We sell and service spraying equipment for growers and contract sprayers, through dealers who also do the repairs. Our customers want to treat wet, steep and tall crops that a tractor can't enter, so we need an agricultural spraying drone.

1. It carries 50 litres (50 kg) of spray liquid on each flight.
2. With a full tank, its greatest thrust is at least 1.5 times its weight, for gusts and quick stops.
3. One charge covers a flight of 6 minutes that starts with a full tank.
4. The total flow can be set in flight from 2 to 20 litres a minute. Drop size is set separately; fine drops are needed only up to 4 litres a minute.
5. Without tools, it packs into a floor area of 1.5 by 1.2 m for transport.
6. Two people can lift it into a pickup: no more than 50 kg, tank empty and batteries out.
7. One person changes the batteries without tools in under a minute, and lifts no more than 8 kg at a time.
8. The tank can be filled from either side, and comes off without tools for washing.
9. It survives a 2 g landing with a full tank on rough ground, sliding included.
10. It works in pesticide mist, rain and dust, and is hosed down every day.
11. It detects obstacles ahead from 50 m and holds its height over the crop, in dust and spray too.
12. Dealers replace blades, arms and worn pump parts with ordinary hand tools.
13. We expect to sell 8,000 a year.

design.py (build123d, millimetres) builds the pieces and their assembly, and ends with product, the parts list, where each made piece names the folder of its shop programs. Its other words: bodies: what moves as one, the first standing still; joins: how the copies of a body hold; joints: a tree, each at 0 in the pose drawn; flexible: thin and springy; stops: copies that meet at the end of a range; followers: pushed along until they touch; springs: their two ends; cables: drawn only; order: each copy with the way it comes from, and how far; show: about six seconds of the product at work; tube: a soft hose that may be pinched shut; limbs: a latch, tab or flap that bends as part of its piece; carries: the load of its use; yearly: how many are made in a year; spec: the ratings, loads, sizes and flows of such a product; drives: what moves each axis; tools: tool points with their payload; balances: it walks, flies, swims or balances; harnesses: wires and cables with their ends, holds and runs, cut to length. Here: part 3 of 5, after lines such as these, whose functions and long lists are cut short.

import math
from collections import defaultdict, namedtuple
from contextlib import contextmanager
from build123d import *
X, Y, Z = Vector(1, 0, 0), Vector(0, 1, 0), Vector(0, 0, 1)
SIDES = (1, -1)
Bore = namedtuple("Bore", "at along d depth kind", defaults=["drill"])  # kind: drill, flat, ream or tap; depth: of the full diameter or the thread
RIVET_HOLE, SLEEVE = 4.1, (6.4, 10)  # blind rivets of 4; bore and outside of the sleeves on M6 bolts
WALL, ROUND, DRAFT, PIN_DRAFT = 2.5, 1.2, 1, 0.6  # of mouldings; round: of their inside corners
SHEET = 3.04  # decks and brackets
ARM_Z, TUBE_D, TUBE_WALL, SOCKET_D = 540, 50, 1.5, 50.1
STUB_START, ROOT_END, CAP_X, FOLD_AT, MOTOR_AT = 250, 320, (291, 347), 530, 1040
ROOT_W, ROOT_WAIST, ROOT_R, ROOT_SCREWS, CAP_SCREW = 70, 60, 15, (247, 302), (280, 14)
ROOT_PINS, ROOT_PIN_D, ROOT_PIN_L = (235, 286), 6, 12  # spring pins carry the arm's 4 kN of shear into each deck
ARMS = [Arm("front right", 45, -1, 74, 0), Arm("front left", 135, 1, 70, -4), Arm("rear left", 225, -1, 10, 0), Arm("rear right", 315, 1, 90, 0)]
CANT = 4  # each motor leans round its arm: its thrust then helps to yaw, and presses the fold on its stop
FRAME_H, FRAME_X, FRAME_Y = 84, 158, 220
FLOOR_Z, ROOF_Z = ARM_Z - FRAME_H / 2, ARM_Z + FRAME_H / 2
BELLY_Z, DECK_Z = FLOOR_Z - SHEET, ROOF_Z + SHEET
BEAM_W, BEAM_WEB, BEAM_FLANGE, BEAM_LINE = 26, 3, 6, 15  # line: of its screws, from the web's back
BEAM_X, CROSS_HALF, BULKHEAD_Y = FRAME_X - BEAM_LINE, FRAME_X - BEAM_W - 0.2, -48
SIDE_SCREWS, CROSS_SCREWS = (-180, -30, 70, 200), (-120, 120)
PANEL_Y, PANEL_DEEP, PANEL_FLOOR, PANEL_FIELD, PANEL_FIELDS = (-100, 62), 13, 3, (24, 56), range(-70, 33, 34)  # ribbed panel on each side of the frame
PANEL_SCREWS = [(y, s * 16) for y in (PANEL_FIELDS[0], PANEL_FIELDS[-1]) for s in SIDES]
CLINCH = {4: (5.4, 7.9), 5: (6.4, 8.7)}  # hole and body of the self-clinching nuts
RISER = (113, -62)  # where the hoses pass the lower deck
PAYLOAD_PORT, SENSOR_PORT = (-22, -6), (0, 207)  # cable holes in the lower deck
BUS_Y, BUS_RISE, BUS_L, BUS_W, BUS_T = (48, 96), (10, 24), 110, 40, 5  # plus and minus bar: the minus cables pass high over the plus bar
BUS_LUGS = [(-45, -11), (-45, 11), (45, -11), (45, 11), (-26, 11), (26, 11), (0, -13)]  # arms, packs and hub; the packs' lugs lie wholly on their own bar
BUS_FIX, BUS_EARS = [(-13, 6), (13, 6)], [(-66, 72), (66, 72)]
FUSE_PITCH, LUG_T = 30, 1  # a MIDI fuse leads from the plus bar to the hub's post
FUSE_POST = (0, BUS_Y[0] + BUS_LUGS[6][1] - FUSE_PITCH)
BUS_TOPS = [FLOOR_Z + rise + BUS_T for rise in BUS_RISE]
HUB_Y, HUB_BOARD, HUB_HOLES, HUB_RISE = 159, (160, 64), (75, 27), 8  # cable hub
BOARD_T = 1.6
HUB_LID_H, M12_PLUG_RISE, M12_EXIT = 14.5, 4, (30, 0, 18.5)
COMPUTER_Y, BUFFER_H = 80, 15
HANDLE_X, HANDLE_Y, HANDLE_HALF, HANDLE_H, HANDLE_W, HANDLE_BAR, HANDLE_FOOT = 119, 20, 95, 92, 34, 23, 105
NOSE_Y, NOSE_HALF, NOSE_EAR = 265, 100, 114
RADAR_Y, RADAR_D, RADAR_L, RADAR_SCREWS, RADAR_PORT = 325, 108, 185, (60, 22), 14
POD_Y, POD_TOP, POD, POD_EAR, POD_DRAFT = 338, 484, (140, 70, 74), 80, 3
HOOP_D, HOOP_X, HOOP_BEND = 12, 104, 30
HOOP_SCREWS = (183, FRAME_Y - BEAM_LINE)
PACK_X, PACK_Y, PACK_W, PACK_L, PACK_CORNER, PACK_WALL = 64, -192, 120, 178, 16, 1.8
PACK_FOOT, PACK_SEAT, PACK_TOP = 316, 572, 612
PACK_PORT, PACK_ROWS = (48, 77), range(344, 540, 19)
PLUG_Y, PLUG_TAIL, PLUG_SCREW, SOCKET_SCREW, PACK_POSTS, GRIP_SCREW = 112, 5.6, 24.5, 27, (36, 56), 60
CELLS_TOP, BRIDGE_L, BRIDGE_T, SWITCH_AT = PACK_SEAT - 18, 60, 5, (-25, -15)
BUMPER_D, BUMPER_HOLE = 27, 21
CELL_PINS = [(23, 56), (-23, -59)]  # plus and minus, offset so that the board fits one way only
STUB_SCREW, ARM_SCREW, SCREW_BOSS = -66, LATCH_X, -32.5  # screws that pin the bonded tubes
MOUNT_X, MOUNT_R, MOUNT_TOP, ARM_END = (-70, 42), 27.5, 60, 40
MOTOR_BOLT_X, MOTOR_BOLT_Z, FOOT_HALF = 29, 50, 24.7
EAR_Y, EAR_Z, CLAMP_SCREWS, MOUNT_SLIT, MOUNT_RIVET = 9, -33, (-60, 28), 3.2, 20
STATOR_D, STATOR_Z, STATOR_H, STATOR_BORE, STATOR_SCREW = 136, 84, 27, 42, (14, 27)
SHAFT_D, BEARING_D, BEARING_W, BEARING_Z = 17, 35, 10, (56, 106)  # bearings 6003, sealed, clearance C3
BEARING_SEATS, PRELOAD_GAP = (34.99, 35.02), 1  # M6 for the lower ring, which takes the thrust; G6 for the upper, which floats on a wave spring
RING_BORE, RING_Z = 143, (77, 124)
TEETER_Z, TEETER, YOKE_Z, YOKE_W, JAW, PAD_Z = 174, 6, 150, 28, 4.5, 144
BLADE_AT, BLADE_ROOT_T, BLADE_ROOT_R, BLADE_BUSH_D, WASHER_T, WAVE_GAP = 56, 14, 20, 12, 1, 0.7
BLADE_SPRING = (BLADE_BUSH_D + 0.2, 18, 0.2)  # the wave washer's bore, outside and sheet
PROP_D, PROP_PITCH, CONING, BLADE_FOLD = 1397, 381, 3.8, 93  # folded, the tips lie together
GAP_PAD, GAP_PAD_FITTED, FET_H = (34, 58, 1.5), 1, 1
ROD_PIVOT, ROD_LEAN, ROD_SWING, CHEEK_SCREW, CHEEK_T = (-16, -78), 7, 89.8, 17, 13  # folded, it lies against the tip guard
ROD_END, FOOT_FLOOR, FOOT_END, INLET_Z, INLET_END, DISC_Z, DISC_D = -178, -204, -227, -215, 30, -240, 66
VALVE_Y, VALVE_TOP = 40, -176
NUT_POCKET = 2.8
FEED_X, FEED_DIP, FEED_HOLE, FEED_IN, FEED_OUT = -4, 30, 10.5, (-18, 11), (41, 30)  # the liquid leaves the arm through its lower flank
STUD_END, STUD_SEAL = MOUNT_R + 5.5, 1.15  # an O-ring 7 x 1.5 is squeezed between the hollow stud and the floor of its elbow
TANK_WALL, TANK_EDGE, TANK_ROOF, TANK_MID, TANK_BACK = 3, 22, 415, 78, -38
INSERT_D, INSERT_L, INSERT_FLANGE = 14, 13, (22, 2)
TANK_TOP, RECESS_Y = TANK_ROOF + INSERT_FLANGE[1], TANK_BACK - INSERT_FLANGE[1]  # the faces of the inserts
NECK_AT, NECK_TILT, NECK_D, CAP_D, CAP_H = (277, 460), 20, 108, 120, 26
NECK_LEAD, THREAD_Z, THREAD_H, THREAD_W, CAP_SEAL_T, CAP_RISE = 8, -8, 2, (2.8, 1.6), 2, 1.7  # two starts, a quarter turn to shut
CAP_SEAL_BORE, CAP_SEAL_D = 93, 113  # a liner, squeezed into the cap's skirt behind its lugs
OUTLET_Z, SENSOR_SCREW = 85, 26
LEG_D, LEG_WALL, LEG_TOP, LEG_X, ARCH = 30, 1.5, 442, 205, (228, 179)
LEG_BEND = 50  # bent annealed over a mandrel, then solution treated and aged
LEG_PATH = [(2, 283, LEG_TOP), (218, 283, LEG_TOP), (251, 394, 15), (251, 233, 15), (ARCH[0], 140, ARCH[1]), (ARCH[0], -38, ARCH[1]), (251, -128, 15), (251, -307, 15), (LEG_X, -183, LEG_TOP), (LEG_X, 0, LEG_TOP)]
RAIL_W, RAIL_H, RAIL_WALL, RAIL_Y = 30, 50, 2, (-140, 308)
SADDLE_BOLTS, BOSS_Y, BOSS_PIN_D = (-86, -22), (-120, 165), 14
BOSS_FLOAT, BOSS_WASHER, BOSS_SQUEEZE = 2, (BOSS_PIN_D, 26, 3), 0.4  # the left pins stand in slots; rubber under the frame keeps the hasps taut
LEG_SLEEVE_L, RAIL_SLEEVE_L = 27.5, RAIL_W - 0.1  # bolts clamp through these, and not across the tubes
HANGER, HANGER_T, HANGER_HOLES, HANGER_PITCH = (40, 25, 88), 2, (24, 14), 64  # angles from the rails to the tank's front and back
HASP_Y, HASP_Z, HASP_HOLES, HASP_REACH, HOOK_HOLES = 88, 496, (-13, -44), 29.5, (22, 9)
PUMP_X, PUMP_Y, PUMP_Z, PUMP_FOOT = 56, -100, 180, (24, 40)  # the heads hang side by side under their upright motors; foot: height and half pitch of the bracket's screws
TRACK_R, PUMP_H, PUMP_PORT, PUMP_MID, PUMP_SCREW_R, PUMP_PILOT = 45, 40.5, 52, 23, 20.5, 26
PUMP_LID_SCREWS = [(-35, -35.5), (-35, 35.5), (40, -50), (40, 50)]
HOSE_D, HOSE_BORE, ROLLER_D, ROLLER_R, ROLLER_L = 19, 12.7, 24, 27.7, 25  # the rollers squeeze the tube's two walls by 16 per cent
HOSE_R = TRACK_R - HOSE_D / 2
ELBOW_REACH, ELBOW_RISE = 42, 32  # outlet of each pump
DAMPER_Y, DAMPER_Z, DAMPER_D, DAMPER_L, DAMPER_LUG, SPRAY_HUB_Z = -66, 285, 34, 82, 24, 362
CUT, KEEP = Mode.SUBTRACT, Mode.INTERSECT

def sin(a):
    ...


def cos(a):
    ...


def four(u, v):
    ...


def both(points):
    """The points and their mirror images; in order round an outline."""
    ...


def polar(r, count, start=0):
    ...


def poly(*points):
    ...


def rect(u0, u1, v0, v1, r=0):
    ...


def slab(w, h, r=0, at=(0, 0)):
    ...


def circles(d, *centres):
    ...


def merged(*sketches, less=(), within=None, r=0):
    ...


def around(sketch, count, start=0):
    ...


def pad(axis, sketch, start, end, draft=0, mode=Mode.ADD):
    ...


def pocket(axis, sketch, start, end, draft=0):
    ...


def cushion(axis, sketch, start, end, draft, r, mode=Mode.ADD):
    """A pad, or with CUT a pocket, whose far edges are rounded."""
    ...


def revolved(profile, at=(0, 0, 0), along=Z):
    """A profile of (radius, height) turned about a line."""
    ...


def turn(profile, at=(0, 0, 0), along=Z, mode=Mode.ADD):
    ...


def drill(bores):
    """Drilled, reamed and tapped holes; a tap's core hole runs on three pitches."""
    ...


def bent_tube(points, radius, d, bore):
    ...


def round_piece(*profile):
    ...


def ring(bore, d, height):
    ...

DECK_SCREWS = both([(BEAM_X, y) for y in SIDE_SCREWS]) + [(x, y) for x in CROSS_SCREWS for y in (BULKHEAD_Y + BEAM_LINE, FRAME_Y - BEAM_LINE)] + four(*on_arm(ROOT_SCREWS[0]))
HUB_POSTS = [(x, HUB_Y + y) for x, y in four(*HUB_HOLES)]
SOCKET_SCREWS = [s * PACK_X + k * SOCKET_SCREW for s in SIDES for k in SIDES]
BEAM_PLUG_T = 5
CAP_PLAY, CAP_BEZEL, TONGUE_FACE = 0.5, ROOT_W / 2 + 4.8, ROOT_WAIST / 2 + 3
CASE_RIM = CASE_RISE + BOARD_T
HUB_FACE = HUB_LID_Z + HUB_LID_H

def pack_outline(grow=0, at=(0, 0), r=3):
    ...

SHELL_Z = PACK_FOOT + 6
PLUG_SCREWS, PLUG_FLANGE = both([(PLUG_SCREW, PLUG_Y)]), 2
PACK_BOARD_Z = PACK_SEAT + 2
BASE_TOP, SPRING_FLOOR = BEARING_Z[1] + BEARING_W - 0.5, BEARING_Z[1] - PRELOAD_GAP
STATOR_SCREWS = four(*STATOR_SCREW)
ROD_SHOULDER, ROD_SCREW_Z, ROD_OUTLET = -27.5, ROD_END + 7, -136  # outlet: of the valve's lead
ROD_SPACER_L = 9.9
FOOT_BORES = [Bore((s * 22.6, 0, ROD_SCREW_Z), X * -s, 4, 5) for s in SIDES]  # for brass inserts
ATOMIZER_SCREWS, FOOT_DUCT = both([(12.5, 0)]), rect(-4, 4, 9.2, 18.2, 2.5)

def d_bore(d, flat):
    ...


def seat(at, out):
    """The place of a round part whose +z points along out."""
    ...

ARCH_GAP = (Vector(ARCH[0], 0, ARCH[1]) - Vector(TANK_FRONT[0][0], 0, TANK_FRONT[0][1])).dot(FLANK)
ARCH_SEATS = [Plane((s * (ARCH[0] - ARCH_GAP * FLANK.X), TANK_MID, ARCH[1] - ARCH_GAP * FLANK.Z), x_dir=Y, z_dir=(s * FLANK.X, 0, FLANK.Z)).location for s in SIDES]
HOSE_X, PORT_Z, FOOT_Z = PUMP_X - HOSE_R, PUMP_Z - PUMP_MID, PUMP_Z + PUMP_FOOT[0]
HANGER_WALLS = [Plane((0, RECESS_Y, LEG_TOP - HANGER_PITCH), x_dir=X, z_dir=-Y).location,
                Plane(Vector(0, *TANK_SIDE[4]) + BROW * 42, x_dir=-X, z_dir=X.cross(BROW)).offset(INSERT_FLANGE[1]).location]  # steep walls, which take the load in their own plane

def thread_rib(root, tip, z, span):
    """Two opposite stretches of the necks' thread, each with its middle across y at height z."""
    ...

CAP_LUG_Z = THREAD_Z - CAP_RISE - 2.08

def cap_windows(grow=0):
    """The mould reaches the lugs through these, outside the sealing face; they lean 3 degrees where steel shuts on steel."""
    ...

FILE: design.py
def make_filler_cap():
    """Its ceiling is z = 0; two lugs run under the neck's thread."""
    r, skirt, spigot = CAP_D / 2, NECK_D / 2 + THREAD_H + 0.3, NECK_D / 2 - 8
    with BuildPart() as cap:
        turn([(2, 0), (spigot - 2, 0), (spigot - 1.8, -2.8), (spigot, -2.8), (spigot, 0), (skirt, 0), (skirt + 0.25, 3 - CAP_H), (r - 1.1, 3 - CAP_H), (r - 1.5, 3, 1.5), (2, 3)])
        pocket("z", circles(2.5, *polar(5.5, 6)), 0, 3)  # air for 22 litres a minute, through the breather valve
        pad("z", around(poly((r - 2.5, -1.7), (r, -0.9), (r, 0.9), (r - 2.5, 1.7)), 36), 3 - CAP_H, -1, DRAFT)  # grip ribs
        add(cap_windows(), mode=CUT)
        add(thread_rib(skirt + 0.25, skirt + 0.25 - THREAD_H, CAP_LUG_Z, 25))
    return cap.part


def make_cap_seal():
    return ring(CAP_SEAL_BORE, CAP_SEAL_D, CAP_SEAL_T)


def leg_path(side):
    return [(side * x, y, z) for x, y, z in LEG_PATH]


def leg_bolts(side):
    """Where bolts enter a leg: at its arch, and twice at its rear end."""
    return [ARCH_SEATS[side < 0] * Pos(0, 0, ARCH_GAP + LEG_D / 2), *[seat((side * (LEG_X + LEG_D / 2), y, LEG_TOP), X * side) for y in SADDLE_BOLTS]]


def leg_bores(side):
    sleeved = [Bore(bolt.position, -Plane(bolt).z_dir, d, depth) for bolt in leg_bolts(side) for d, depth in ((SLEEVE[1] + 0.2, 5), (6.6, LEG_D + 1))]
    return [Bore((side * COUPLER_BOLT, LEG_PATH[0][1], LEG_TOP + LEG_D / 2), -Z, 5.5, LEG_D + 1), *sleeved]


def make_leg_sleeve():
    return ring(*SLEEVE, LEG_SLEEVE_L)


def make_right_leg():
    with BuildPart() as leg:
        add(bent_tube(leg_path(1), LEG_BEND, LEG_D, LEG_D - 2 * LEG_WALL))
        drill(leg_bores(1))
    return leg.part


def make_left_leg():
    with BuildPart() as leg:
        mirror(make_right_leg(), Plane.YZ)
    return leg.part


COUPLER_D, COUPLER_HALF, COUPLER_BOLT = 35, 42, 24
COUPLER_BORES = [Bore((s * COUPLER_BOLT, 0, COUPLER_D / 2), -Z, 5.5, COUPLER_D + 1) for s in SIDES]


def make_leg_coupler():
    with BuildPart() as coupler:
        pad("x", merged(circles(COUPLER_D), less=[circles(LEG_D + 0.2)]), -COUPLER_HALF, COUPLER_HALF)
        drill(COUPLER_BORES)
    return coupler.part


HOOK_Z = HASP_Z - HASP_REACH
HANGER_RIVETS = [(wall * Pos(0, HANGER_PITCH, HANGER_HOLES[1])).position for wall in HANGER_WALLS]
RAIL_BORES = ([Bore((RAIL_W / 2, LEG_PATH[0][1], 0), -X, LEG_D + 0.5, RAIL_W + 1, "flat")] + [Bore((RAIL_W / 2, y, 0), -X, SLEEVE[1] + 0.1, RAIL_W + 1) for y in SADDLE_BOLTS]
              + [Bore((0, y, RAIL_H / 2), -Z, 7, 4) for y in BOSS_Y] + [Bore((s * RAIL_W / 2, p.Y, p.Z - LEG_TOP), X * -s, RIVET_HOLE, 4) for s in SIDES for p in HANGER_RIVETS]
              + [Bore((s * RAIL_W / 2, HASP_Y + k * HOOK_HOLES[1], HOOK_Z - HOOK_HOLES[0] - LEG_TOP), X * -s, RIVET_HOLE, 4) for s in SIDES for k in SIDES])


def make_module_rail():
    with BuildPart() as rail:
        pad("y", merged(slab(RAIL_W, RAIL_H, 3), less=[slab(RAIL_W - 2 * RAIL_WALL, RAIL_H - 2 * RAIL_WALL, 1)]), *RAIL_Y)
        drill(RAIL_BORES)
    return rail.part


def make_rail_sleeve():
    return ring(*SLEEVE, RAIL_SLEEVE_L)


HANGER_BORES = [bore for s in SIDES for bore in (Bore((HANGER_HOLES[0], s * HANGER_PITCH / 2, 0), Z, 7, 4), Bore((0, s * HANGER_PITCH / 2, HANGER_HOLES[1]), X, RIVET_HOLE, 4))]


def make_tank_hanger():  # drilled alike at both ends, so that it serves either side
    wide, high, long = HANGER
    with BuildPart() as hanger:
        pad("y", merged(rect(0, wide, 0, HANGER_T), rect(0, HANGER_T, 0, high)), -long / 2, long / 2)
        drill(HANGER_BORES)
    return hanger.part


def make_leg_saddle():
    """A ribbed block between the rail and the leg's rear end; its back is x = 0."""
    reach, (rear, front) = LEG_X - FRAME_X, SADDLE_BOLTS
    bolts = [(y, 0) for y in SADDLE_BOLTS]
    with BuildPart() as room:
        cushion("x", merged(rect(rear - 21, front + 19, -21, 21), less=[circles(12.5, *bolts), *[rect(y - 1, y + 1, -30, 30) for y in SADDLE_BOLTS]], r=3), 0, reach - 7, DRAFT, ROUND)
        pocket("y", circles(LEG_D + 6, (reach, 0)), -200, 200)
    with BuildPart() as saddle:
        pad("x", rect(rear - 24, front + 22, -24, 24, 7), 0, reach - 4, DRAFT)
        pocket("y", circles(LEG_D, (reach, 0)), -200, 200)
        add(room.part, mode=CUT)
        pocket("x", circles(7.2, *bolts), 0, reach - 10, 0.5)
    return saddle.part


def make_tank_saddle():
    with BuildPart() as saddle:
        pad("z", rect(-46, 16, -9, 9, 3), 0, 5.5, 3)
        pocket("x", circles(LEG_D, (0, ARCH_GAP)), -60, 60)
        pocket("z", slab(INSERT_FLANGE[0] + 0.5, 30), 0, INSERT_FLANGE[1])
        pocket("z", circles(6.6), 0, 6)
    return saddle.part


BOSS_H = BELLY_Z - LEG_TOP - RAIL_H / 2 - BOSS_WASHER[2] + BOSS_SQUEEZE

def make_alignment_boss():
    r = BOSS_PIN_D / 2
    with BuildPart() as boss:
        turn([(2.75, 1), (5.15, 1), (5.2, 0), (r + 0.3, 0), (r + 0.8, BOSS_H - 3), (12, BOSS_H - 3), (12.5, 0), (15, 0), (14.5, BOSS_H, 1), (r, BOSS_H), (r - 0.1, BOSS_H + 8), (r - 1.2, BOSS_H + 11), (4.8, BOSS_H + 11), (4.45, 4), (2.75, 4)])
    return boss.part


def make_boss_washer():
    return ring(*BOSS_WASHER)


PUMP_SCREWS = polar(PUMP_SCREW_R, 4, 45)
BRACKET_HALF, BRACKET_BEND, BRACKET_CORNER, BRACKET_TIP, BRACKET_FOOT = 50, 4, 3, 30, PUMP_FOOT[0] + 12


def make_pump_bracket():
    """An angle: the pump stands on z = 0, the foot lies on the tank at -x."""
    wall = PUMP_Y - RECESS_Y
    with BuildPart() as bracket:
        pad("y", poly((BRACKET_TIP, 0), (wall, 0, BRACKET_BEND + SHEET), (wall, -BRACKET_FOOT), (wall + SHEET, -BRACKET_FOOT), (wall + SHEET, -SHEET, BRACKET_BEND), (BRACKET_TIP, -SHEET)), -BRACKET_HALF, BRACKET_HALF)
        fillet(bracket.edges().group_by(Axis.X)[-1].filter_by(Axis.Z) + bracket.edges().group_by(Axis.Z)[0].filter_by(Axis.X), BRACKET_CORNER)
        pocket("z", merged(circles(PUMP_PILOT + 0.2), circles(4.5, *PUMP_SCREWS)), 0, -SHEET)
        pocket("x", circles(6.6, *both([(PUMP_FOOT[1], -PUMP_FOOT[0])])), wall, wall + SHEET)
    return bracket.part


def pump_plan(grow):
    r = TRACK_R + grow
    return merged(circles(2 * r), poly((0, -r), (PUMP_PORT + grow, -r, 1.8 + grow), (PUMP_PORT + grow, r, 1.8 + grow), (0, r)))


def make_pump_housing():
    with BuildPart() as housing:
        pad("z", pump_plan(3.4), PUMP_H, 0, 0.6)
        pad("z", circles(8.5, *PUMP_LID_SCREWS), PUMP_H, PUMP_H - 14, DRAFT)
        cushion("z", pump_plan(0.3), PUMP_H, 3, 0.6, 1.5, CUT)
        pocket("z", rect(PUMP_PORT - 10.5, PUMP_PORT - 1.5, -TRACK_R - 1.1, TRACK_R + 1.1, 0.6), PUMP_H, 12, 0.6)  # room for the tube's clips
        pocket("x", merged(*[poly((y - 7.4, PUMP_H + 1), (y - 7, PUMP_MID - 7, 6.9), (y + 7, PUMP_MID - 7, 6.9), (y + 7.4, PUMP_H + 1)) for y in (-HOSE_R, HOSE_R)]), PUMP_PORT - 1, PUMP_PORT + 5)  # the barbs drop in here
        pocket("z", merged(circles(PUMP_PILOT + 0.1), circles(4.5, *PUMP_SCREWS)), 0, 3)
        pocket("z", circles(2.9, *PUMP_LID_SCREWS), PUMP_H, PUMP_H - 12, PIN_DRAFT)
    return housing.part


def make_pump_cover():
    with BuildPart() as cover:
        pad("z", merged(pump_plan(3.4), circles(9, *PUMP_LID_SCREWS)), 0, WALL)
        pad("z", merged(*[slab(2.8, 13.4, 0, (PUMP_PORT + 1.7, y)) for y in (-HOSE_R, HOSE_R)]), 0, PUMP_MID + 7 - PUMP_H, DRAFT)  # tongues that keep the barbs down
        pad("z", around(rect(8, 40, -0.8, 0.8), 6, 30), WALL, WALL + 2)
        pocket("z", circles(3.8, *PUMP_LID_SCREWS), 0, WALL)
    return cover.part


ROLLERS = polar(ROLLER_R, 3, 60)


def make_pump_rotor_half():
    """Two of these, hub to hub, carry the roller pins and guide the tube between them."""
    inner = ROLLER_L / 2 + 0.5
    with BuildPart() as half:
        turn([(0, 0), (8.2, 0), (8.5, inner, 1), (37, inner), (37, inner + 4), (0, inner + 4)])
        pocket("z", d_bore(10.42, 4.21), 0, inner + 4, PIN_DRAFT)  # slides on the shaft, and is driven by its flat
        pocket("z", circles(5.97, *ROLLERS), inner, inner + 3, PIN_DRAFT)  # blind, so that no pin can walk out
    return half.part


def barb(start, end):
    """The outside of a hose tail, from its root to its tip."""
    r, way = HOSE_BORE / 2 + 0.15, math.copysign(1, end - start)
    return [(r, start), (r, end - 7 * way), (r + 0.45, end - 7 * way), (r - 0.45, end)]


WALL_TAIL = [*barb(-3.8, -18)[::-1], (9, -3.6), (9, -2), (6.9, -1.8), (6.9, 1.8), (9, 2), (9, 3.6)]  # the pump's wall stands between the collars


def make_hose_barb():
    return round_piece((4.9, -18), *WALL_TAIL, *barb(3.8, 18), (4.9, 18), (4.6, 0))


def elbow_bores():
    corner, tip = (0, 0, ELBOW_REACH), ELBOW_RISE + 14
    return [revolved([(0, -18), (4.9, -18), (4.25, ELBOW_REACH + 4.8), (0, ELBOW_REACH + 4.8)]), revolved([(0, 0), (4, 0), (4.9, tip), (0, tip)], corner, X)]


def make_pump_elbow():
    """The pump's outlet: a hose tail that turns upward, with three grip rings."""
    rings = [p for z in (ELBOW_RISE - 17.4, ELBOW_RISE - 10) for p in ((7, z), (11.5, z + 0.2), (11.5, z + 2.2), (7, z + 2.4))]
    with BuildPart() as elbow:
        turn([(0, -18), *WALL_TAIL, (7.3, 3.8), (7.3, ELBOW_REACH + 7.5, 2.5), (0, ELBOW_REACH + 7.5)])
        turn([(0, 0), (6.4, 0), *rings, (7, ELBOW_RISE - 2.6), (11.5, ELBOW_RISE - 2.4), (11.5, ELBOW_RISE - 0.2), *barb(ELBOW_RISE, ELBOW_RISE + 14), (0, ELBOW_RISE + 14)], (0, 0, ELBOW_REACH), X)
        add(elbow_bores(), mode=CUT)
    return elbow.part


# ---------------------------------------------------------------- standard parts
def hexagon(across_flats):
    return poly(*polar(across_flats / 2 / cos(30), 6))


def socket_screw(d, length, head, key):
    top = head[-1][1]
    with BuildPart() as screw:
        turn([(0, -length), (0.39 * d, -length), (d / 2, 0.11 * d - length), (d / 2, 0), *head, (0, top)])
        pocket("z", hexagon(key), top, 0.45 * top)
    return screw.part


def button_screw(d, length):  # ISO 7380
    across, high, key = {3: (5.7, 1.65, 2), 4: (7.6, 2.2, 2.5), 5: (9.5, 2.75, 3), 6: (10.5, 3.3, 4), 8: (14, 4.4, 5)}[d]
    return socket_screw(d, length, [(across / 2, 0), (across / 2, 0.15 * high), (0.42 * across, 0.5 * high), (0.62 * key, high)], key)


def make_motor_screw():  # M5x16 with a captive washer
    return socket_screw(5, 14.8, [(7.5, 0), (7.5, 1.2), (4.75, 1.2), (4, 2.6), (1.9, 3.95)], 3)


def cap_screw(d, length):  # ISO 4762
    across, key = {4: (7, 3), 5: (8.5, 4), 6: (10, 5), 8: (13, 6)}[d]
    return socket_screw(d, length, [(across / 2, 0), (across / 2, 0.9 * d), (0.45 * across, d)], key)


def tapping_screw(d, length):
    with BuildPart() as screw:
        turn([(0, -length), (0.1 * d, -length), (d / 2, 0.8 * d - length), (d / 2, 0), (0.95 * d, 0), (0.95 * d, 0.48 * d), (0.63 * d, 0.83 * d), (0, 0.83 * d)])
        pocket("z", merged(slab(d, 0.2 * d), slab(0.2 * d, d)), d, 0.38 * d)
    return screw.part


def lock_nut(d):  # ISO 7040
    flats, body, high = {5: (8, 4.7, 6.2), 6: (10, 5.2, 7), 8: (13, 6.8, 9.2)}[d]
    with BuildPart() as nut:
        pad("z", hexagon(flats), 0, body)
        turn([(0, body), (0.47 * flats, body), (0.4 * flats, high), (0, high)])
        pocket("z", circles(d), 0, high)
    return nut.part


def e_clip(groove, d, thick):  # DIN 6799, open toward +x
    with BuildPart() as clip:
        pad("z", merged(circles(d), less=[circles(groove), poly((0, -0.42 * groove), (d, -0.46 * groove), (d, 0.46 * groove), (0, 0.42 * groove))]), 0, thick)
    return clip.part


def clinch_nut(d):
    hole, body = CLINCH[d]
    return round_piece((d / 2, -0.9), (hole / 2, -0.9), (hole / 2, 0), (body / 2, 0), (body / 2, 2), (d / 2, 2))


def brass_insert(d, length):
    return ring(d, d + 1, -length)  # heat-set; without its knurl, which melts 0.3 deep into the wall


def make_rivet_nut():  # without the collar that setting folds up behind the wall
    return round_piece((2.8, 1), (5, 1), (5, 0), (3.5, 0), (3.5, -12), (2.5, -12), (2.5, -6.5), (2.8, -6.5))


def blind_rivet():  # without the bulb that setting swells behind the wall
    return round_piece((0, 0.5), (1.2, 0.5), (1.2, 1.7), (2.7, 1.4), (4.2, 0.6), (4.2, 0), (RIVET_HOLE / 2, 0), (RIVET_HOLE / 2, -8), (1.4, -9.6), (0, -9.6))


def make_hose_clip():
    with BuildPart() as clip:
        pad("z", merged(circles(HOSE_D + 1.1), rect(0, 13, -3, 3, 1), less=[circles(HOSE_D - 0.08), rect(10.4, 12.4, -2.4, 2.4)]), 0.2, 7.2)
    return clip.part


def make_breather_valve():  # lets air in as the pumps draw, and no liquid out
    return round_piece((0, -1.5), (9, -0.6), (9, 0), (2, 0), (2, 3), (2.6, 3), (1.2, 5.5), (0, 5.5))


def make_bearing_spring():
    return ring(29, BEARING_D - 0.5, PRELOAD_GAP)


def make_blade_spring():
    """Three waves, pressed down to the gap under the upper jaw."""
    bore, d, sheet = BLADE_SPRING
    rise = (WAVE_GAP - sheet) / 2
    rims = [Edge.make_spline([(r * cos(a), r * sin(a), rise * (1 + cos(3 * a))) for a in range(0, 360, 10)], periodic=True) for r in (bore / 2, d / 2)]
    with BuildPart() as washer:
        extrude(Face.make_surface_from_curves(*rims), amount=sheet, dir=Z)
    return washer.part


def make_spring_pin():  # ISO 8752, as it sits in its hole
    r = ROOT_PIN_D / 2 + 0.01
    with BuildPart() as pin:
        turn([(1.8, 0), (r - 0.3, 0), (r, -1), (r, 1 - ROOT_PIN_L), (r - 0.3, -ROOT_PIN_L), (1.8, -ROOT_PIN_L)])
        pocket("z", rect(0, 4, -0.3, 0.3), 0, -ROOT_PIN_L)
    return pin.part


def o_ring(bore, cord):
    with BuildPart() as seal:
        Torus((bore + cord) / 2, cord / 2)
    return seal.part


def make_flanged_bush():
    return round_piece((4, 1), (7.5, 1), (7.5, 0), (5, 0), (5, -8.5), (4, -8.5))


def make_board_standoff():
    with BuildPart() as post:
        pad("z", hexagon(5.5), 0, HUB_RISE)
        pad("z", circles(3), 0, -4)
        pocket("z", circles(3), HUB_RISE, 2)
    return post.part


def grommet(bore, hole=20):
    r = hole / 2
    return round_piece((bore / 2, -2), (r - 0.5, -2), (r + 0.4, 0), (r, 0), (r, SHEET), (r + 2.5, SHEET), (r + 2, SHEET + 2), (bore / 2, SHEET + 2))


def make_snap_bushing():
    return round_piece((6.4, 1.5), (9, 1.5), (9.3, 0), (7.95, 0), (7.95, -BEAM_WEB), (8.3, -BEAM_WEB), (7.6, -BEAM_WEB - 2.5), (6.4, -BEAM_WEB - 2.5))


def make_tie_mount():
    with BuildPart() as mount:
        pad("z", slab(19, 19, 2), 0, 2)
        pad("z", slab(10, 6), 2, TIE_MOUNT_H)
        pocket("y", rect(-2.5, 2.5, 2, 3.7), -4, 4)
    return mount.part


def make_hub_fuse():
    middle = (0, FUSE_PITCH / 2)
    with BuildPart() as fuse:
        pad("z", merged(slab(12, FUSE_PITCH + 11, 2, middle), less=[circles(5.4, (0, 0), (0, FUSE_PITCH))]), 0, LUG_T)
        pad("z", slab(14, 15, 1, middle), -3, 5)
    return fuse.part


def make_hub_socket():  # z = 0 is the panel's face; its contacts and the seal in its flange are left out
    return round_piece((0, CASE_RIM - HUB_FACE), (6.5, CASE_RIM - HUB_FACE), (6.5, -WALL - 2), (9, -WALL - 2), (9, -WALL), (6, -WALL), (6, 7.5), (5.55, 7.5), (5.55, 9.5), (6, 9.5), (6, 12), (4.2, 12), (4.2, 3), (0, 3))


def make_socket_nut():
    with BuildPart() as nut:
        pad("z", merged(hexagon(15), less=[circles(12)]), 0, 3)
    return nut.part


def make_angled_plug():
    reach, _, z = M12_EXIT
    with BuildPart() as plug:
        turn([(0, 8), (6.02, 8), (6.02, 5.45), (5.6, 5.45), (5.6, 5), (6.02, 3.8), (6.02, 0), (8, 0), (8, 11), (7, 11), (7, z + 7, 4), (0, z + 7)])
        turn([(0, 0), (6, 0), (6, reach - 10), (4.8, reach), (0, reach)], (0, 0, z), X)
    return plug.part


def make_rubber_buffer():
    return round_piece((0, -10), (2, -10), (2, 0), (7.5, 0), (7.5, BUFFER_H), (2, BUFFER_H), (2, BUFFER_H - 6.5), (0, BUFFER_H - 6.5))


def make_rod_knob():
    with BuildPart() as knob:
        turn([(0, -50), (3, -50), (3, 0), (7, 0), (7, 4), (14, 4, 1), (14, 12, 2), (0, 12)])
        pocket("z", circles(8, *polar(16, 7)), 4, 12)
    return knob.part


def tube_plug(outside, inside):
    with BuildPart() as plug:
        pad("z", outside, 0, 3, 20)
        pad("z", inside, 0, -7)
    return plug.part


def make_rail_plug():
    return tube_plug(slab(RAIL_W, RAIL_H, 3), slab(RAIL_W - 2 * RAIL_WALL, RAIL_H - 2 * RAIL_WALL, 1))


def make_leg_plug():
    return tube_plug(circles(LEG_D), circles(LEG_D - 2 * LEG_WALL + 0.1))


# ---------------------------------------------------------------- bought units
def make_stator():
    r, top = STATOR_D / 2, STATOR_Z + STATOR_H
    with BuildPart() as stator:
        turn([(STATOR_BORE / 2, STATOR_Z), (r, STATOR_Z), (r, top), (46, top), (46, STATOR_Z + 5), (23.5, STATOR_Z + 5), (23.5, top), (STATOR_BORE / 2, top)])
        pad("z", around(rect(51, r - 2.5, -3.8, 3.8), 36, 5), STATOR_Z - 4, top + 4)  # coils
        pocket("z", circles(4.3, *STATOR_SCREWS), STATOR_Z, top)
    return stator.part


def make_magnet_set():
    r = STATOR_D / 2 + 0.5
    with BuildPart() as magnets:
        pad("z", merged(circles(RING_BORE - 0.1), less=[circles(2 * r), around(rect(r - 1, r + 1.9, -0.7, 0.7), 42)]), 0, STATOR_H)
    return magnets.part


def make_teeter_pad():
    with BuildPart() as rubber:
        pad("z", slab(20, 20, 3), 0, YOKE_Z - PAD_Z + 1)
    return rubber.part


def make_thermal_pad():
    with BuildPart() as gap_pad:
        pad("z", slab(*GAP_PAD[:2]), 0, GAP_PAD[2])
    return gap_pad.part


def make_atomizer_motor():
    with BuildPart() as motor:
        turn([(3.05, 0), (17.5, 0), (17.5, 42, 2), (0, 42), (0, 30), (3.05, 30)])
        pocket("z", circles(3, *ATOMIZER_SCREWS), 0, 6)
    return motor.part


DISC_DROP = DISC_Z - FOOT_FLOOR


def make_atomizer_shaft():
    with BuildPart() as shaft:
        turn([(0, 29.9), (3, 29.9), (3, DISC_DROP + 0.3), (2.5, DISC_DROP + 0.3), (2.5, DISC_DROP - 7), (0, DISC_DROP - 7)])
        turn([(0, DISC_DROP + 10), (3.8, DISC_DROP + 10), (3.8, -0.1), (0, -0.1)])
        pocket("z", rect(2.5, 4, -4, 4), DISC_DROP + 0.3, DISC_DROP + 10)
    return shaft.part


def make_cut_off_valve():
    """An in-line solenoid valve on an elbow; the elbow's face is y = 0."""
    out, top = VALVE_Y - INLET_END + 1, VALVE_TOP - INLET_Z
    with BuildPart() as valve:
        turn([(0, -8), (8, -8, 1), (8, 9), (10.5, 9), (10.5, top - 8, 1), (7.5, top - 8), (7.5, top), (0, top)], (0, out, 0))
        pad("y", circles(14), 0, out)
        pad("y", circles(10), 0, -10)
        pocket("y", circles(7), -10, out)
        pocket("z", circles(8, (0, out)), top, -4)
    return valve.part


def make_bulkhead_elbow():
    (x, y), wall = FEED_IN, math.sqrt((TUBE_D / 2 - TUBE_WALL) ** 2 - 7 ** 2)
    with BuildPart() as elbow:
        turn([(0, y - 7), (7, y - 7), (7, wall), (5, wall), (5, STUD_END), (0, STUD_END)], along=Y)
        pad("x", circles(16, (y, 0)), x, 8)
        pocket("y", circles(7), y, MOUNT_R + 6)
        pocket("x", circles(8, (y, 0)), x, 4)
    return elbow.part


FEED_DOWN = Vector(0, sin(FEED_DIP), -cos(FEED_DIP))


def make_outlet_elbow():
    y, long = FEED_OUT
    with BuildPart() as elbow:
        pad("y", circles(14), MOUNT_R, y)
        turn([(0, -9), (7.5, -9, 2), (7.5, long - 3), (6.5, long - 3), (6.5, long), (0, long)], (0, y, 0), FEED_DOWN)
        turn([(0, MOUNT_R), (5, MOUNT_R), (5, STUD_END + STUD_SEAL), (3.5, STUD_END + STUD_SEAL), (3.5, y), (0, y)], along=Y, mode=CUT)
        turn([(0, -5), (4, -5), (4, long), (0, long)], (0, y, 0), FEED_DOWN, CUT)
    return elbow.part


def make_blanking_plug():
    return round_piece((0, -4), (FEED_HOLE / 2 - 0.5, -4), (FEED_HOLE / 2, -3), (FEED_HOLE / 2, 0), (7, 0), (6, 1.2), (0, 1.2))


def make_cell_stack():
    top = CELLS_TOP
    with BuildPart() as stack:
        pad("z", merged(slab(94, 142), *[slab(100, 9.6, 0, (0, 11 * k)) for k in range(-6, 7)], slab(3, PACK_L - 2 * PACK_WALL - 0.2), slab(PACK_W - 2 * PACK_WALL - 0.2, 3)), SHELL_Z, top)  # 13 cells and their heat spreaders
        pad("z", merged(pack_outline(-PACK_WALL - 0.1, r=0), less=[circles(9.2, *four(*PACK_PORT))], r=0.8), top - 10, top)  # a collar, bonded all round, keeps the cooling water from the board
        pad("z", circles(10, *four(*PACK_POSTS)), top, PACK_BOARD_Z)
        pocket("z", circles(5, *four(*PACK_POSTS)), PACK_BOARD_Z, PACK_BOARD_Z - 10)
        pad("z", circles(5.8, *CELL_PINS), top, PACK_BOARD_Z + BOARD_T + 1.5)
    return stack.part


def make_corner_bumper():
    r, rim = BUMPER_HOLE / 2, BUMPER_D / 2 - 0.5
    return round_piece((0, 0), (r - 2.5, 0), (r - 2.5, -8), (r - 0.6, -8), (r + 0.1, -6), (r + 0.1, 0), (rim, 0), (rim, 4, 3.5), (0, 4))


def make_battery_plug():
    with BuildPart() as plug:
        pad("z", slab(38, 20, 3), 0, -16, 2)
        chamfer(plug.edges().group_by(Axis.Z)[0], 1.5)
        pad("z", poly(*both([(27.35, PACK_L / 2 - PACK_WALL - PLUG_Y), (27.35, 16.35, 5.4)])), 0, PLUG_FLANGE)
        pad("z", circles(5.6, *both([(PLUG_SCREW, 0)])), 0, -3.5)
        pocket("z", circles(3, *both([(PLUG_SCREW, 0)])), PLUG_FLANGE, -2.5)
        pocket("z", merged(*[slab(2.1, 14.2, 0, (s * 10, 0)) for s in SIDES]), -16, -3)
    return plug.part


def make_battery_socket():
    back, mouth = BULKHEAD_Y - PACK_Y - PLUG_Y, PACK_SEAT - 4 - ARM_Z
    with BuildPart() as socket:
        pad("z", rect(-22, 22, -14, back, 2), -14, mouth)
        pad("y", slab(64, 14, 4), back, back - 4)
        pad("z", slab(48, 30, 6), mouth - 10, mouth)
        pocket("z", slab(39, 21, 3), mouth, mouth - 13, 2)
        pocket("z", slab(44, 26, 5.5), mouth, mouth - 4.5, 32)  # the funnel catches a plug that comes 5 aside
        pad("z", merged(*[slab(2, 14, 0, (s * 10, 0)) for s in SIDES]), mouth - 13, mouth - 2)  # blades; the plug's contact springs are left out
        pocket("y", circles(4.5, *both([(SOCKET_SCREW, 0)])), back, back - 4)
    return socket.part


def make_forward_radar():
    r, half, back, under = RADAR_D / 2, RADAR_L / 2, NOSE_Y - RADAR_Y, POD_TOP - ARM_Z
    with BuildPart() as radar:
        turn([(0, -half), (r, -half, 6), (r, half - 23), (r - 1, half - 22), (r, half - 21), (r, half, 6), (0, half)], along=X)
        pad("y", slab(150, 64, 8), back, -20)
        pad("z", circles(16, *both([(POD_EAR, 0)])), under, -40)
        pocket("y", circles(4, *four(*RADAR_SCREWS)), back, back + 10)
        pocket("z", circles(5, *both([(POD_EAR, 0)])), under, under + 10)
    return radar.part


def make_terrain_radar():
    with BuildPart() as radar:
        pad("z", slab(70, 44, 5), 0, 18)
        pad("z", slab(47.5, 35.5, 4), 0, -4)
        pocket("z", circles(3, *both([(30, 0)])), 0, 6)
    return radar.part


def make_camera():
    with BuildPart() as camera:
        pad("z", slab(31, 20, 3), 0, 16)
        turn([(0, 0), (7, 0), (7, -6), (5, -6), (4.5, -5), (0, -5.5)])
        pocket("z", circles(3, *both([(12, 0)])), 0, 6)
    return camera.part


def make_radio_antenna():
    return round_piece((0, -13), (4, -13), (4, 0), (15, 0), (14, 10, 3), (10.5, 16), (9.5, 66, 3), (0, 66))


def make_positioning_antenna():
    with BuildPart() as antenna:
        pad("x", slab(70, 15, 2), WALL - HANDLE_W / 2, HANDLE_W / 2 - WALL - 0.2)
    return antenna.part


def make_pump_motor():
    with BuildPart() as motor:
        turn([(5.05, SHEET + 2), (PUMP_PILOT / 2, SHEET + 2), (PUMP_PILOT / 2, 0), (25, 0), (25, -36), (26, -36), (26, -86, 4), (0, -86), (0, -20), (5.05, -20)])
        pocket("z", circles(4, *PUMP_SCREWS), 0, -9)
    return motor.part


def make_pump_shaft():
    with BuildPart() as shaft:
        pad("z", circles(10), -19.9, SHEET + PUMP_H - 1.5)
        pocket("z", rect(4, 6, -6, 6), SHEET + 6, 50)
    return shaft.part


def hose(points, radius):
    return bent_tube(points, radius, HOSE_D, HOSE_BORE)


def make_pump_tube():
    end = PUMP_PORT - 2.1
    return hose([(end, -HOSE_R, 0), (-HOSE_R, -HOSE_R, 0), (-HOSE_R, HOSE_R, 0), (end, HOSE_R, 0)], HOSE_R - 0.05)


PORT_Y = PUMP_Y - PUMP_PORT - 5.5
ELBOWS = [Plane((s * (PUMP_X + HOSE_R), PORT_Y + 3.8, PORT_Z), x_dir=(-2 * s * HOSE_R, 0, DAMPER_Z - PORT_Z), z_dir=-Y).location for s in SIDES]  # each leans toward its damper
DELIVERY_RISE = math.hypot(2 * HOSE_R, DAMPER_Z - PORT_Z)
SUCTION_PATH = [(0, PORT_Y, PORT_Z), (0, -249, PORT_Z), (0, -174, 70), (0, -68, OUTLET_Z), (0, RECESS_Y - 4, OUTLET_Z)]
DELIVERY_PATH = [(ELBOW_RISE, 0, ELBOW_REACH), (DELIVERY_RISE, 0, ELBOW_REACH), (DELIVERY_RISE, 0, ELBOWS[0].position.Y - RECESS_Y + DAMPER_L)]  # about its elbow


def make_suction_hose():
    return hose(SUCTION_PATH, (36, 66, 60))


def make_delivery_hose():
    return hose(DELIVERY_PATH, 55)


DAMPER_OUT = 32


def make_pulse_damper():
    """It stands out from the tank's wall, which is y = 0; the hose tail is on its end, the outlet on its side."""
    r, outlet = DAMPER_D / 2, (DAMPER_Y - RECESS_Y, 0)
    with BuildPart() as damper:
        turn([(0, 0), (r, 0), (r, DAMPER_L - 16), (9, DAMPER_L - 4), (9, DAMPER_L), *barb(DAMPER_L, DAMPER_L + 18), (0, DAMPER_L + 18)], along=-Y)
        pad("y", slab(16, 2 * DAMPER_LUG + 14, 6), 0, -3)
        pad("x", circles(17, outlet), 0, DAMPER_OUT)
        turn([(0, 2.5), (r - 2, 2.5), (r - 2, DAMPER_L - 17), (4.75, DAMPER_L - 2), (4.75, DAMPER_L + 18), (0, DAMPER_L + 18)], along=-Y, mode=CUT)
        pocket("x", circles(8, outlet), 0, DAMPER_OUT)
        pocket("y", circles(6.6, *[(0, s * DAMPER_LUG) for s in SIDES]), 0, -3)
    return damper.part


def make_tank_drain():  # drawn with its screw cap on
    return round_piece((9, -TANK_WALL), (11, -TANK_WALL), (11, 0), (16, 0), (16, 3), (12, 3), (12, 4), (15, 4), (15, 14), (14, 15), (0, 15), (0, 12), (9, 12))


def make_sump_strainer():
    return round_piece((4.8, 22), (4.8, -4), (8.5, -8), (8.5, -46), (9.5, -46), (9.5, -10), (11, -7), (11, -2), (16, -2), (16, 1), (9, 1), (9, 4), *barb(4, 22))


def make_inlet_filter():
    r = NECK_D / 2 - TANK_WALL - 0.7  # the moulded neck is exact only outside
    with BuildPart() as basket:
        turn([(r + 2.2, 0.3), (r + 2.2, 0), (r, 0), (r, -14), (r - 8, -70), (0, -70), (0, -69), (r - 9, -69), (r - 1.2, -14), (r - 1.2, 0.3)])
        pocket("z", merged(*[slab(3, 44, 0, (x, 0)) for x in range(-24, 25, 6)]), -70, -69)
    return basket.part


def make_level_sensor():
    with BuildPart() as sensor:
        pad("z", slab(2 * SENSOR_SCREW + 14, 34, 12), 0, 4)
        turn([(0, -300), (5, -300), (5, -10), (10.9, -8), (10.9, -2), (14.5, -2), (14.5, 20, 3), (0, 20)])
        pocket("z", circles(4.5, *both([(SENSOR_SCREW, 0)])), 0, 4)
    return sensor.part


def tank_insert(d):
    r, (flange, thick) = INSERT_D / 2, INSERT_FLANGE
    return round_piece((0, -INSERT_L), (r - 1, -INSERT_L), (r, 2 - INSERT_L), (r, -thick), (flange / 2, -thick), (flange / 2, 0), (d / 2, 0), (d / 2, 2 - INSERT_L), (0, 2 - INSERT_L))


HASP_PIVOT, BAIL_PIVOT, HASP_HALF, HASP_TOP, HASP_T, BAIL_D = (0, 12), (-10, 9.5), 18, 21, 2, 4  # toggle latch 85 x 46: its back is z = 0, the bail reaches toward +x, 2.5 past centre
SWIVEL_AT, SWIVEL = -28, (12, 6, 5)  # the safety catch swivels on a post, and is turned across the slot of the shut lever


def make_hasp_base():
    half = HASP_HALF - HASP_T - 0.2
    with BuildPart() as base:
        pad("z", rect(-51, 6, -half, half), 0, HASP_T)
        for s in SIDES:
            pad("y", poly((-6, 0), (6, 0), (6, HASP_PIVOT[1] + 6, 5.9), (-6, HASP_PIVOT[1] + 6, 5.9)), s * (half - HASP_T), s * half)
        pad("y", circles(5, HASP_PIVOT), -HASP_HALF - 0.7, HASP_HALF + 0.7)
        pad("z", circles(SWIVEL[1], (SWIVEL_AT, 0)), 0, HASP_TOP + 0.2)
        pocket("z", circles(4.5, *[(x, 0) for x in HASP_HOLES]), 0, HASP_T)
    return base.part


def make_hasp_lever():
    top, under = HASP_TOP, HASP_TOP - HASP_T
    with BuildPart() as lever:
        pad("y", poly((9, top, 8), (9, 3, 8), (-14, 4, 3), (-42, under), (-51, under), (-51, top, 1)), -HASP_HALF, HASP_HALF)
        pocket("y", poly((-43, 0), (10, 0), (10, top + 1), (-4, top + 1), (-4, under), (-43, under)), HASP_T - HASP_HALF, HASP_HALF - HASP_T)
        pocket("y", merged(circles(5.1, HASP_PIVOT), circles(BAIL_D + 0.1, BAIL_PIVOT)), -HASP_HALF, HASP_HALF)
        pocket("z", merged(circles(8.5, *[(x, 0) for x in HASP_HOLES]), slab(SWIVEL[0] + 4, SWIVEL[1] + 1, 1, (SWIVEL_AT - 1, 0))), under, top)
    return lever.part


def make_hasp_bail():
    (x, z), y, end = BAIL_PIVOT, HASP_HALF + 1 + BAIL_D / 2, HASP_REACH + BAIL_D / 2
    with BuildPart() as bail:
        with BuildLine():
            path = FilletPolyline((x - 2.5, -y, z), (end, -y, z), (end, y, z), (x - 2.5, y, z), radius=12)
        with BuildSketch(Plane((x - 2.5, -y, z), z_dir=X)):
            Circle(BAIL_D / 2)
        sweep(path=path)
        for s in SIDES:
            pad("y", circles(BAIL_D - 0.04, BAIL_PIVOT), s * (HASP_HALF - HASP_T), s * y)
    return bail.part


def make_hasp_hook():
    with BuildPart() as hook:
        pad("z", rect(0, 28, -15, 15, 2), 0, HASP_T)
        pad("y", poly((5, 0), (-4, 0, 2), (-4, 15.5, 6), (3.5, 15.5), (3.5, 13.5), (0, 13.5, 3.4), (0, 5), (5, HASP_T)), -8, 8)
        pocket("z", circles(4.5, HOOK_HOLES, (HOOK_HOLES[0], -HOOK_HOLES[1])), 0, HASP_T)
    return hook.part


def make_safety_catch():
    with BuildPart() as catch:
        pad("z", slab(SWIVEL[1], SWIVEL[0], 2.5), 0, SWIVEL[2])
    return catch.part


# ---------------------------------------------------------------- where each copy goes, in the order of assembly
PLACES, BODIES = defaultdict(list), defaultdict(list, frame=[])
ORDER, JOINS, JOINTS, STOPS, FOLLOWERS, SPRINGS, LIMBS, DRIVES, CORDS = ([] for _ in range(9))
BENCH = [ORDER]
FLIP = Rot(180, 0, 0)


def point(place, *p):
    return [round(v, 3) for v in (place * Pos(*p)).position]


def toward(place, way):
    return [round(v, 6) for v in (place * Pos(way)).position - place.position]


def fit(piece, *places, way=Z, travel=60, body="frame", path=None, **joins):
    """One step: copies of a piece come from a way in their own frame; each keyword joins them to other copies."""
    names = [f"{piece}-{len(PLACES[piece]) + k + 1}" for k in range(len(places))]
    PLACES[piece] += places
    BODIES[body] += names
    steps = defaultdict(list)
    for name, place in zip(names, places):
        steps[tuple(toward(place, way))].append(name)
        JOINS.extend([name, other, kind] for kind, others in joins.items() for other in ([others] if isinstance(others, str) else others))
    for side, put in steps.items():
        BENCH[-1].append({"put": put, "path": [toward(places[0], move) for move in path]} if path else {"put": put, "from": list(side), "travel": travel})
    return names[0] if len(names) == 1 else names


def along_with(piece, place, body):
    """The moving part of the bought unit that was just fitted."""
    name = fit(piece, place, body=body)
    BENCH[-1].pop()
    BENCH[-1][-1]["put"].append(name)
    return name


def screws(piece, place, points, out, body="frame", travel=30, **joins):  # screws in metal come with a patch of thread locker, which is not listed as a join
    return fit(piece, *[place * seat(p, out) for p in points], body=body, travel=travel, **joins)


def clinch(d, sheet, points, out):
    fit(f"Clinch nut M{d}", *[seat(p, out) for p in points], travel=30, press=sheet)


def level(points, z):
    return [(*p, z) for p in points]


@contextmanager
def group(name, side, travel, **screwed):
    BENCH.append([])
    yield
    BENCH[-2] += [{"group": name, "steps": BENCH[-1]}, {"put": ["@" + name], **(screwed or {"from": list(side), "travel": travel})}]
    BENCH.pop()


def joint(name, on, place, at, axis, kind="hinge", **words):
    JOINTS.append({"name": name, "type": kind, "on": on, "moves": name, "at": point(place, *at), "axis": toward(place, axis), **words})


def pinned(piece, clip, pin, place, body, clip_way=0):
    fit(piece, place, body=body, travel=pin.grip + 8)
    fit(clip, place * Pos(0, 0, -pin.grip - pin.clip - 0.02) * Rot(0, 0, clip_way), way=-X, travel=12, body=body)


def arm_frame(arm):
    return Pos(0, 0, ARM_Z) * Rot(0, 0, arm.heading)


def root_frame(arm):
    return arm_frame(arm) * (FLIP if arm.hand > 0 else Pos())


def end_frame(arm):
    return arm_frame(arm) * Pos(MOTOR_AT, 0, 0) * Rot(CANT * arm.hand, 0, 0)


def rod_frame(arm):
    return end_frame(arm) * Pos(ROD_PIVOT[0], 0, ROD_PIVOT[1]) * Rot(0, -ROD_LEAN, 0)


def feed_frame(arm, side):
    return end_frame(arm) * Pos(FEED_X, 0, 0) * Rot(0, 0, 90 + 90 * side) * Rot(-FEED_DIP, 0, 0)


def inlet_frame(arm):
    return feed_frame(arm, arm.hand) * Rot(0, 90 + 90 * arm.hand, 0)


HERE = Pos()
FRONT_ARMS, REAR_ARMS = ARMS[:2], ARMS[2:]
STOW_TURN, REAR_STOW = 15, 120  # packed, the front arms lie on their stops with their blades turned inboard, and the rear arms outside them
STOWED = {f"{arm.name} {name}": angle for arm in ARMS
          for name, angle in (("rotor", arm.hand * (90 - arm.spin) + (STOW_TURN if arm in REAR_ARMS else -STOW_TURN)), ("blade A", BLADE_FOLD), ("blade B", -BLADE_FOLD))}
GROMMET_L, STUB_GROMMET, ARM_GROMMET, LOOM_D = 10, 312, -290, (12.5, 18.5)  # foam discs that grip the looms inside the tubes
TIE_MOUNT_H = 5
TIE_MOUNTS = ([Pos(s * 104, 106, FLOOR_Z) * Rot(0, 0, 90 - 45 * s) for s in SIDES] + [Plane((s * (FRAME_X - BEAM_WEB), -25, ARM_Z), x_dir=-Y, z_dir=X * -s).location for s in SIDES])


def pin_roots(deck, side):
    for number, arm in enumerate(ARMS, 1):
        screws("Spring pin", arm_frame(arm), [(x, 0, side * (FRAME_H / 2 + SHEET)) for x in ROOT_PINS], Z * side, press=[deck, f"Arm root-{number}"])

def fit_frame():
    fit("Lower deck", Pos(0, 0, BELLY_Z))
    clinch(4, "Lower deck-1", level(both([(HOOP_X, HOOP_SCREWS[0])]), FLOOR_Z), Z)
    fit("Cable grommet", Pos(*PAYLOAD_PORT, BELLY_Z), press="Lower deck-1")
    fit("Hose grommet", *[Pos(s * RISER[0], RISER[1], BELLY_Z) for s in SIDES], press="Lower deck-1")
    for s in SIDES:
        with group(("right" if s > 0 else "left") + " beam", Z, 100):
            flank = Plane((s * FRAME_X, 0, ARM_Z), x_dir=Y, z_dir=Z * s).location
            channel = fit("Side beam", flank)
            fit("Side panel", flank, way=-Y)
            screws("Button screw M4x8", flank, [(y, -PANEL_FLOOR, z) for y, z in PANEL_SCREWS], -Y)
            clinch(4, channel, [(s * (FRAME_X - BEAM_WEB), HASP_Y, HASP_Z - x) for x in HASP_HOLES], X * -s)
            fit("Beam plug", Plane((s * (FRAME_X - BEAM_WEB), FRAME_Y - BEAM_PLUG_T, ARM_Z), x_dir=X * -s, z_dir=Y).location, way=X, glue=channel)
    with group("rear beam", Z, 100):
        clinch(4, fit("Rear beam", Pos(0, BULKHEAD_Y, ARM_Z)), [(x, BULKHEAD_Y + BEAM_WEB, ARM_Z) for x in SOCKET_SCREWS], Y)
    with group("front beam", Y, 100):
        clinch(5, fit("Front beam", Pos(0, FRAME_Y, ARM_Z) * Rot(0, 0, 180)), [(s * NOSE_EAR, FRAME_Y - BEAM_WEB, ARM_Z) for s in SIDES], -Y)
        fit("Snap bushing", seat((0, FRAME_Y, ARM_Z + RADAR_PORT), Y), travel=20, snap="Front beam-1")
    for arm in ARMS:
        fit("Arm root", root_frame(arm), way=X, travel=150)
    pin_roots("Lower deck-1", -1)
    screws("Button screw M5x10", HERE, level([p for p in DECK_SCREWS if p[1] != SIDE_SCREWS[0]], BELLY_Z), -Z)
    screws("Button screw M5x8", HERE, level(both([(BEAM_X, SIDE_SCREWS[0])]), BELLY_Z), -Z)  # under the bay's lugs
    fit("Sensor sleeve", Pos(*SENSOR_PORT, BELLY_Z - 0.5), way=-Z, travel=20, press=["Lower deck-1", "Front beam-1"])
    fit("Tie mount", *TIE_MOUNTS[:2], travel=100, glue="Lower deck-1")
    for k, s in enumerate(SIDES):
        fit("Tie mount", TIE_MOUNTS[2 + k], path=[Z * 35, X * -30, Y * 80 * s], glue=f"Side beam-{k + 1}")
    fit("Bus insulator", Pos(0, 0, FLOOR_Z), travel=100)
    screws("Button screw M3x6", HERE, level(BUS_EARS, FLOOR_Z + WALL), Z)
    post, bars = Pos(*FUSE_POST, BUS_TOPS[0]), [Pos(0, y, FLOOR_Z + rise) for y, rise in zip(BUS_Y, BUS_RISE)]
    fit("Brass insert M5", post, travel=20, press="Bus insulator-1")
    for bar in bars:
        fit("Busbar", bar, travel=100)
        screws("Tapping screw 3.5x13", bar, level(BUS_FIX, BUS_T), Z)
    fit("Hub fuse", post)
    screws("Button screw M5x8", post, [(0, 0, 2 * LUG_T)], Z)
    for bar in bars:
        screws("Button screw M5x8", bar, level(BUS_LUGS, BUS_T + LUG_T), Z)
    screws("Board standoff", HERE, level(HUB_POSTS, FLOOR_Z), Z)
    fit("Cable hub board", Pos(0, HUB_Y, FLOOR_Z + HUB_RISE), way=Z, path=[Z * 20, Y * -6, Z * 80])
    screws("Button screw M3x6", HERE, level(HUB_POSTS, FLOOR_Z + HUB_RISE + BOARD_T), Z)
    for s in SIDES:
        fit("Battery socket", Pos(s * PACK_X, PACK_Y + PLUG_Y, ARM_Z), way=-Y)
    screws("Button screw M4x10", HERE, [(x, BULKHEAD_Y - 4, ARM_Z) for x in SOCKET_SCREWS], -Y)


def fit_stub(arm):
    root, hinge = root_frame(arm), root_frame(arm) * Pos(FOLD_AT, 0, 0)
    fit("Root cap", root, way=X)
    for s in SIDES:
        screws("Button screw M4x8", root, [(CAP_SCREW[0], s * TONGUE_FACE, k * CAP_SCREW[1]) for k in SIDES], Y * s, travel=20)
    with group(arm.name + " stub", toward(root, X), 120):
        stub = fit("Stub tube", root, glue=f"Arm root-{ARMS.index(arm) + 1}")
        fit("Large loom grommet" if arm in REAR_ARMS else "Small loom grommet", root * seat((STUB_GROMMET, 0, 0), X), way=-Z, travel=90, press=stub)
        fit("Hinge body", hinge, way=X, glue=stub)
        screws("Button screw M5x10", hinge, [(STUB_SCREW, SCREW_BOSS, 0)], -Y)


def fit_motor(arm):
    end, fixed, rotor = end_frame(arm), arm.name + " arm", arm.name + " rotor"
    with group(arm.name + " motor", toward(end, Z), 60):
        base = fit("Motor base", end, body=fixed)
        lower, upper = [end * Pos(0, 0, z) for z in BEARING_Z]
        fit("Bearing outer ring", lower, way=-Z, travel=30, body=fixed, press=base)
        along_with("Bearing inner ring", lower, rotor)
        fit("Bearing spacer", lower * Pos(0, 0, BEARING_W), body=rotor)
        fit("Bearing spring", end * Pos(0, 0, SPRING_FLOOR), travel=30, body=fixed)
        fit("Bearing outer ring", upper, travel=30, body=fixed)
        along_with("Bearing inner ring", upper, rotor)
        stator = fit("Stator", end, body=fixed)
        screws("Button screw M4x12", end, level(STATOR_SCREWS, STATOR_Z + 5), Z, fixed, 50)
        with group(arm.name + " bell", toward(end, Z), 90):
            bell = fit("Motor bell", end * Rot(0, 0, arm.spin), body=rotor)
            shaft = fit("Motor shaft", end, travel=90, body=rotor, press=bell)
            iron = fit("Magnet ring", end * Pos(0, 0, RING_Z[0]), way=-Z, travel=80, body=rotor, glue=bell)
            magnets = fit("Magnet set", end * Pos(0, 0, STATOR_Z), way=-Z, body=rotor, glue=iron)
        fit("Shaft retainer", end * Pos(0, 0, BEARING_Z[0] - 3), way=-Z, travel=30, body=rotor)
        fit("Button screw M8x16", end * seat((0, 0, BEARING_Z[0] - 3), -Z), travel=30, body=rotor, glue=shaft)  # with thread locker
    for s in SIDES:
        screws("Motor screw", end, [(k * MOTOR_BOLT_X, s * MOUNT_R, MOTOR_BOLT_Z) for k in SIDES], Y * s, fixed)
    joint(rotor, fixed, end, (0, 0, STATOR_Z), Z * arm.hand)
    DRIVES.append({"joint": rotor, "by": [stator, magnets], "rated": 14.5, "peak": 24, "speed": 15600})  # 14.5 N m take 118 A, and are 3.95 kW at 2600 rpm; loaded hover is 1950 rpm and 13 N m; the peak is for seconds


def fit_nozzle(arm):
    end, rod, fixed, swing, disc = end_frame(arm), rod_frame(arm), arm.name + " arm", arm.name + " nozzle rod", arm.name + " disc"
    pivot, foot = end * Pos(ROD_PIVOT[0], 0, ROD_PIVOT[1]), rod * Rot(0, 0, 90 + 90 * arm.hand)
    for cheek in (pivot, pivot * Rot(0, 0, 180)):
        jaw = fit("Rod cheek", cheek * Pos(0, EAR_Y, 0), way=Y, body=fixed)
        screws("Button screw M4x20", cheek, [(s * CHEEK_SCREW, EAR_Y + CHEEK_T, EAR_Z - ROD_PIVOT[1]) for s in SIDES], Y, fixed)
    with group(arm.name + " nozzle", toward(rod, -Z), 60):
        cup = fit("Nozzle foot", foot, body=swing)
        fit("Brass insert M3", *[foot * seat(bore.at, -bore.along) for bore in FOOT_BORES], travel=20, body=swing, press=cup)
        fit("Brass insert M10", foot * seat((0, INLET_END, INLET_Z), Y), travel=20, body=swing, press=cup)
        motor = fit("Atomizer motor", foot * Pos(0, 0, FOOT_FLOOR), travel=100, body=swing)
        shaft = along_with("Atomizer shaft", foot * Pos(0, 0, FOOT_FLOOR), disc)
        screws("Button screw M3x8", foot, level(ATOMIZER_SCREWS, FOOT_FLOOR - 3), -Z, swing, 50)
        fit("Spray disc", foot * Pos(0, 0, DISC_Z), way=-Z, body=disc)
        screws("Lock nut M5", foot, [(0, 0, DISC_Z)], -Z, disc)
        fit("Cut off valve", foot * Pos(0, INLET_END, INLET_Z), way=Y, body=swing)
        stem = fit("Nozzle rod", rod, body=swing)
        for s in SIDES:
            screws("Button screw M3x6", rod, [(s * 25.4, 0, ROD_SCREW_Z)], X * s, swing)
        fit("Rod spacer", rod * seat((0, -ROD_SPACER_L / 2, 0), Y), way=Vector(toward(seat((0, 0, 0), Y).inverse(), Z)), travel=30, body=swing)
    fit("Lock nut M6", pivot * Plane((0, -arm.hand * (EAR_Y + CHEEK_T - NUT_POCKET), 0), x_dir=X, z_dir=Y * -arm.hand).location, travel=30, body=fixed)
    screws("Rod knob", pivot, [(0, arm.hand * (EAR_Y + CHEEK_T), 0)], Y * arm.hand, fixed, 60)
    fit("Bulkhead elbow", inlet_frame(arm), path=[Y * -16, X * 90], body=fixed)
    fit("Elbow seal", feed_frame(arm, arm.hand) * seat((0, STUD_END + STUD_SEAL / 2, 0), Y), travel=20, body=fixed)
    fit("Outlet elbow", feed_frame(arm, arm.hand), way=Y, body=fixed)
    joint(swing, fixed, pivot, (0, 0, 0), -Y, range=[0, ROD_SWING], holds_by=[jaw, stem])
    STOPS.extend({"joint": swing, "at": at, "between": [stem, other]} for at, other in ((0, f"Rear motor mount-{REAR_ARMS.index(arm) + 1}"), (ROD_SWING, f"Tip guard-{ARMS.index(arm) + 1}")))
    joint(disc, swing, rod, (0, 0, DISC_Z), Z * arm.hand)
    DRIVES.append({"joint": disc, "by": [motor, shaft], "rated": 0.08, "peak": 0.2, "speed": 96000})  # its driver limits the current: fine drops at 16000 rpm up to 2.6 litres a minute, coarse ones at 3800 rpm and 11
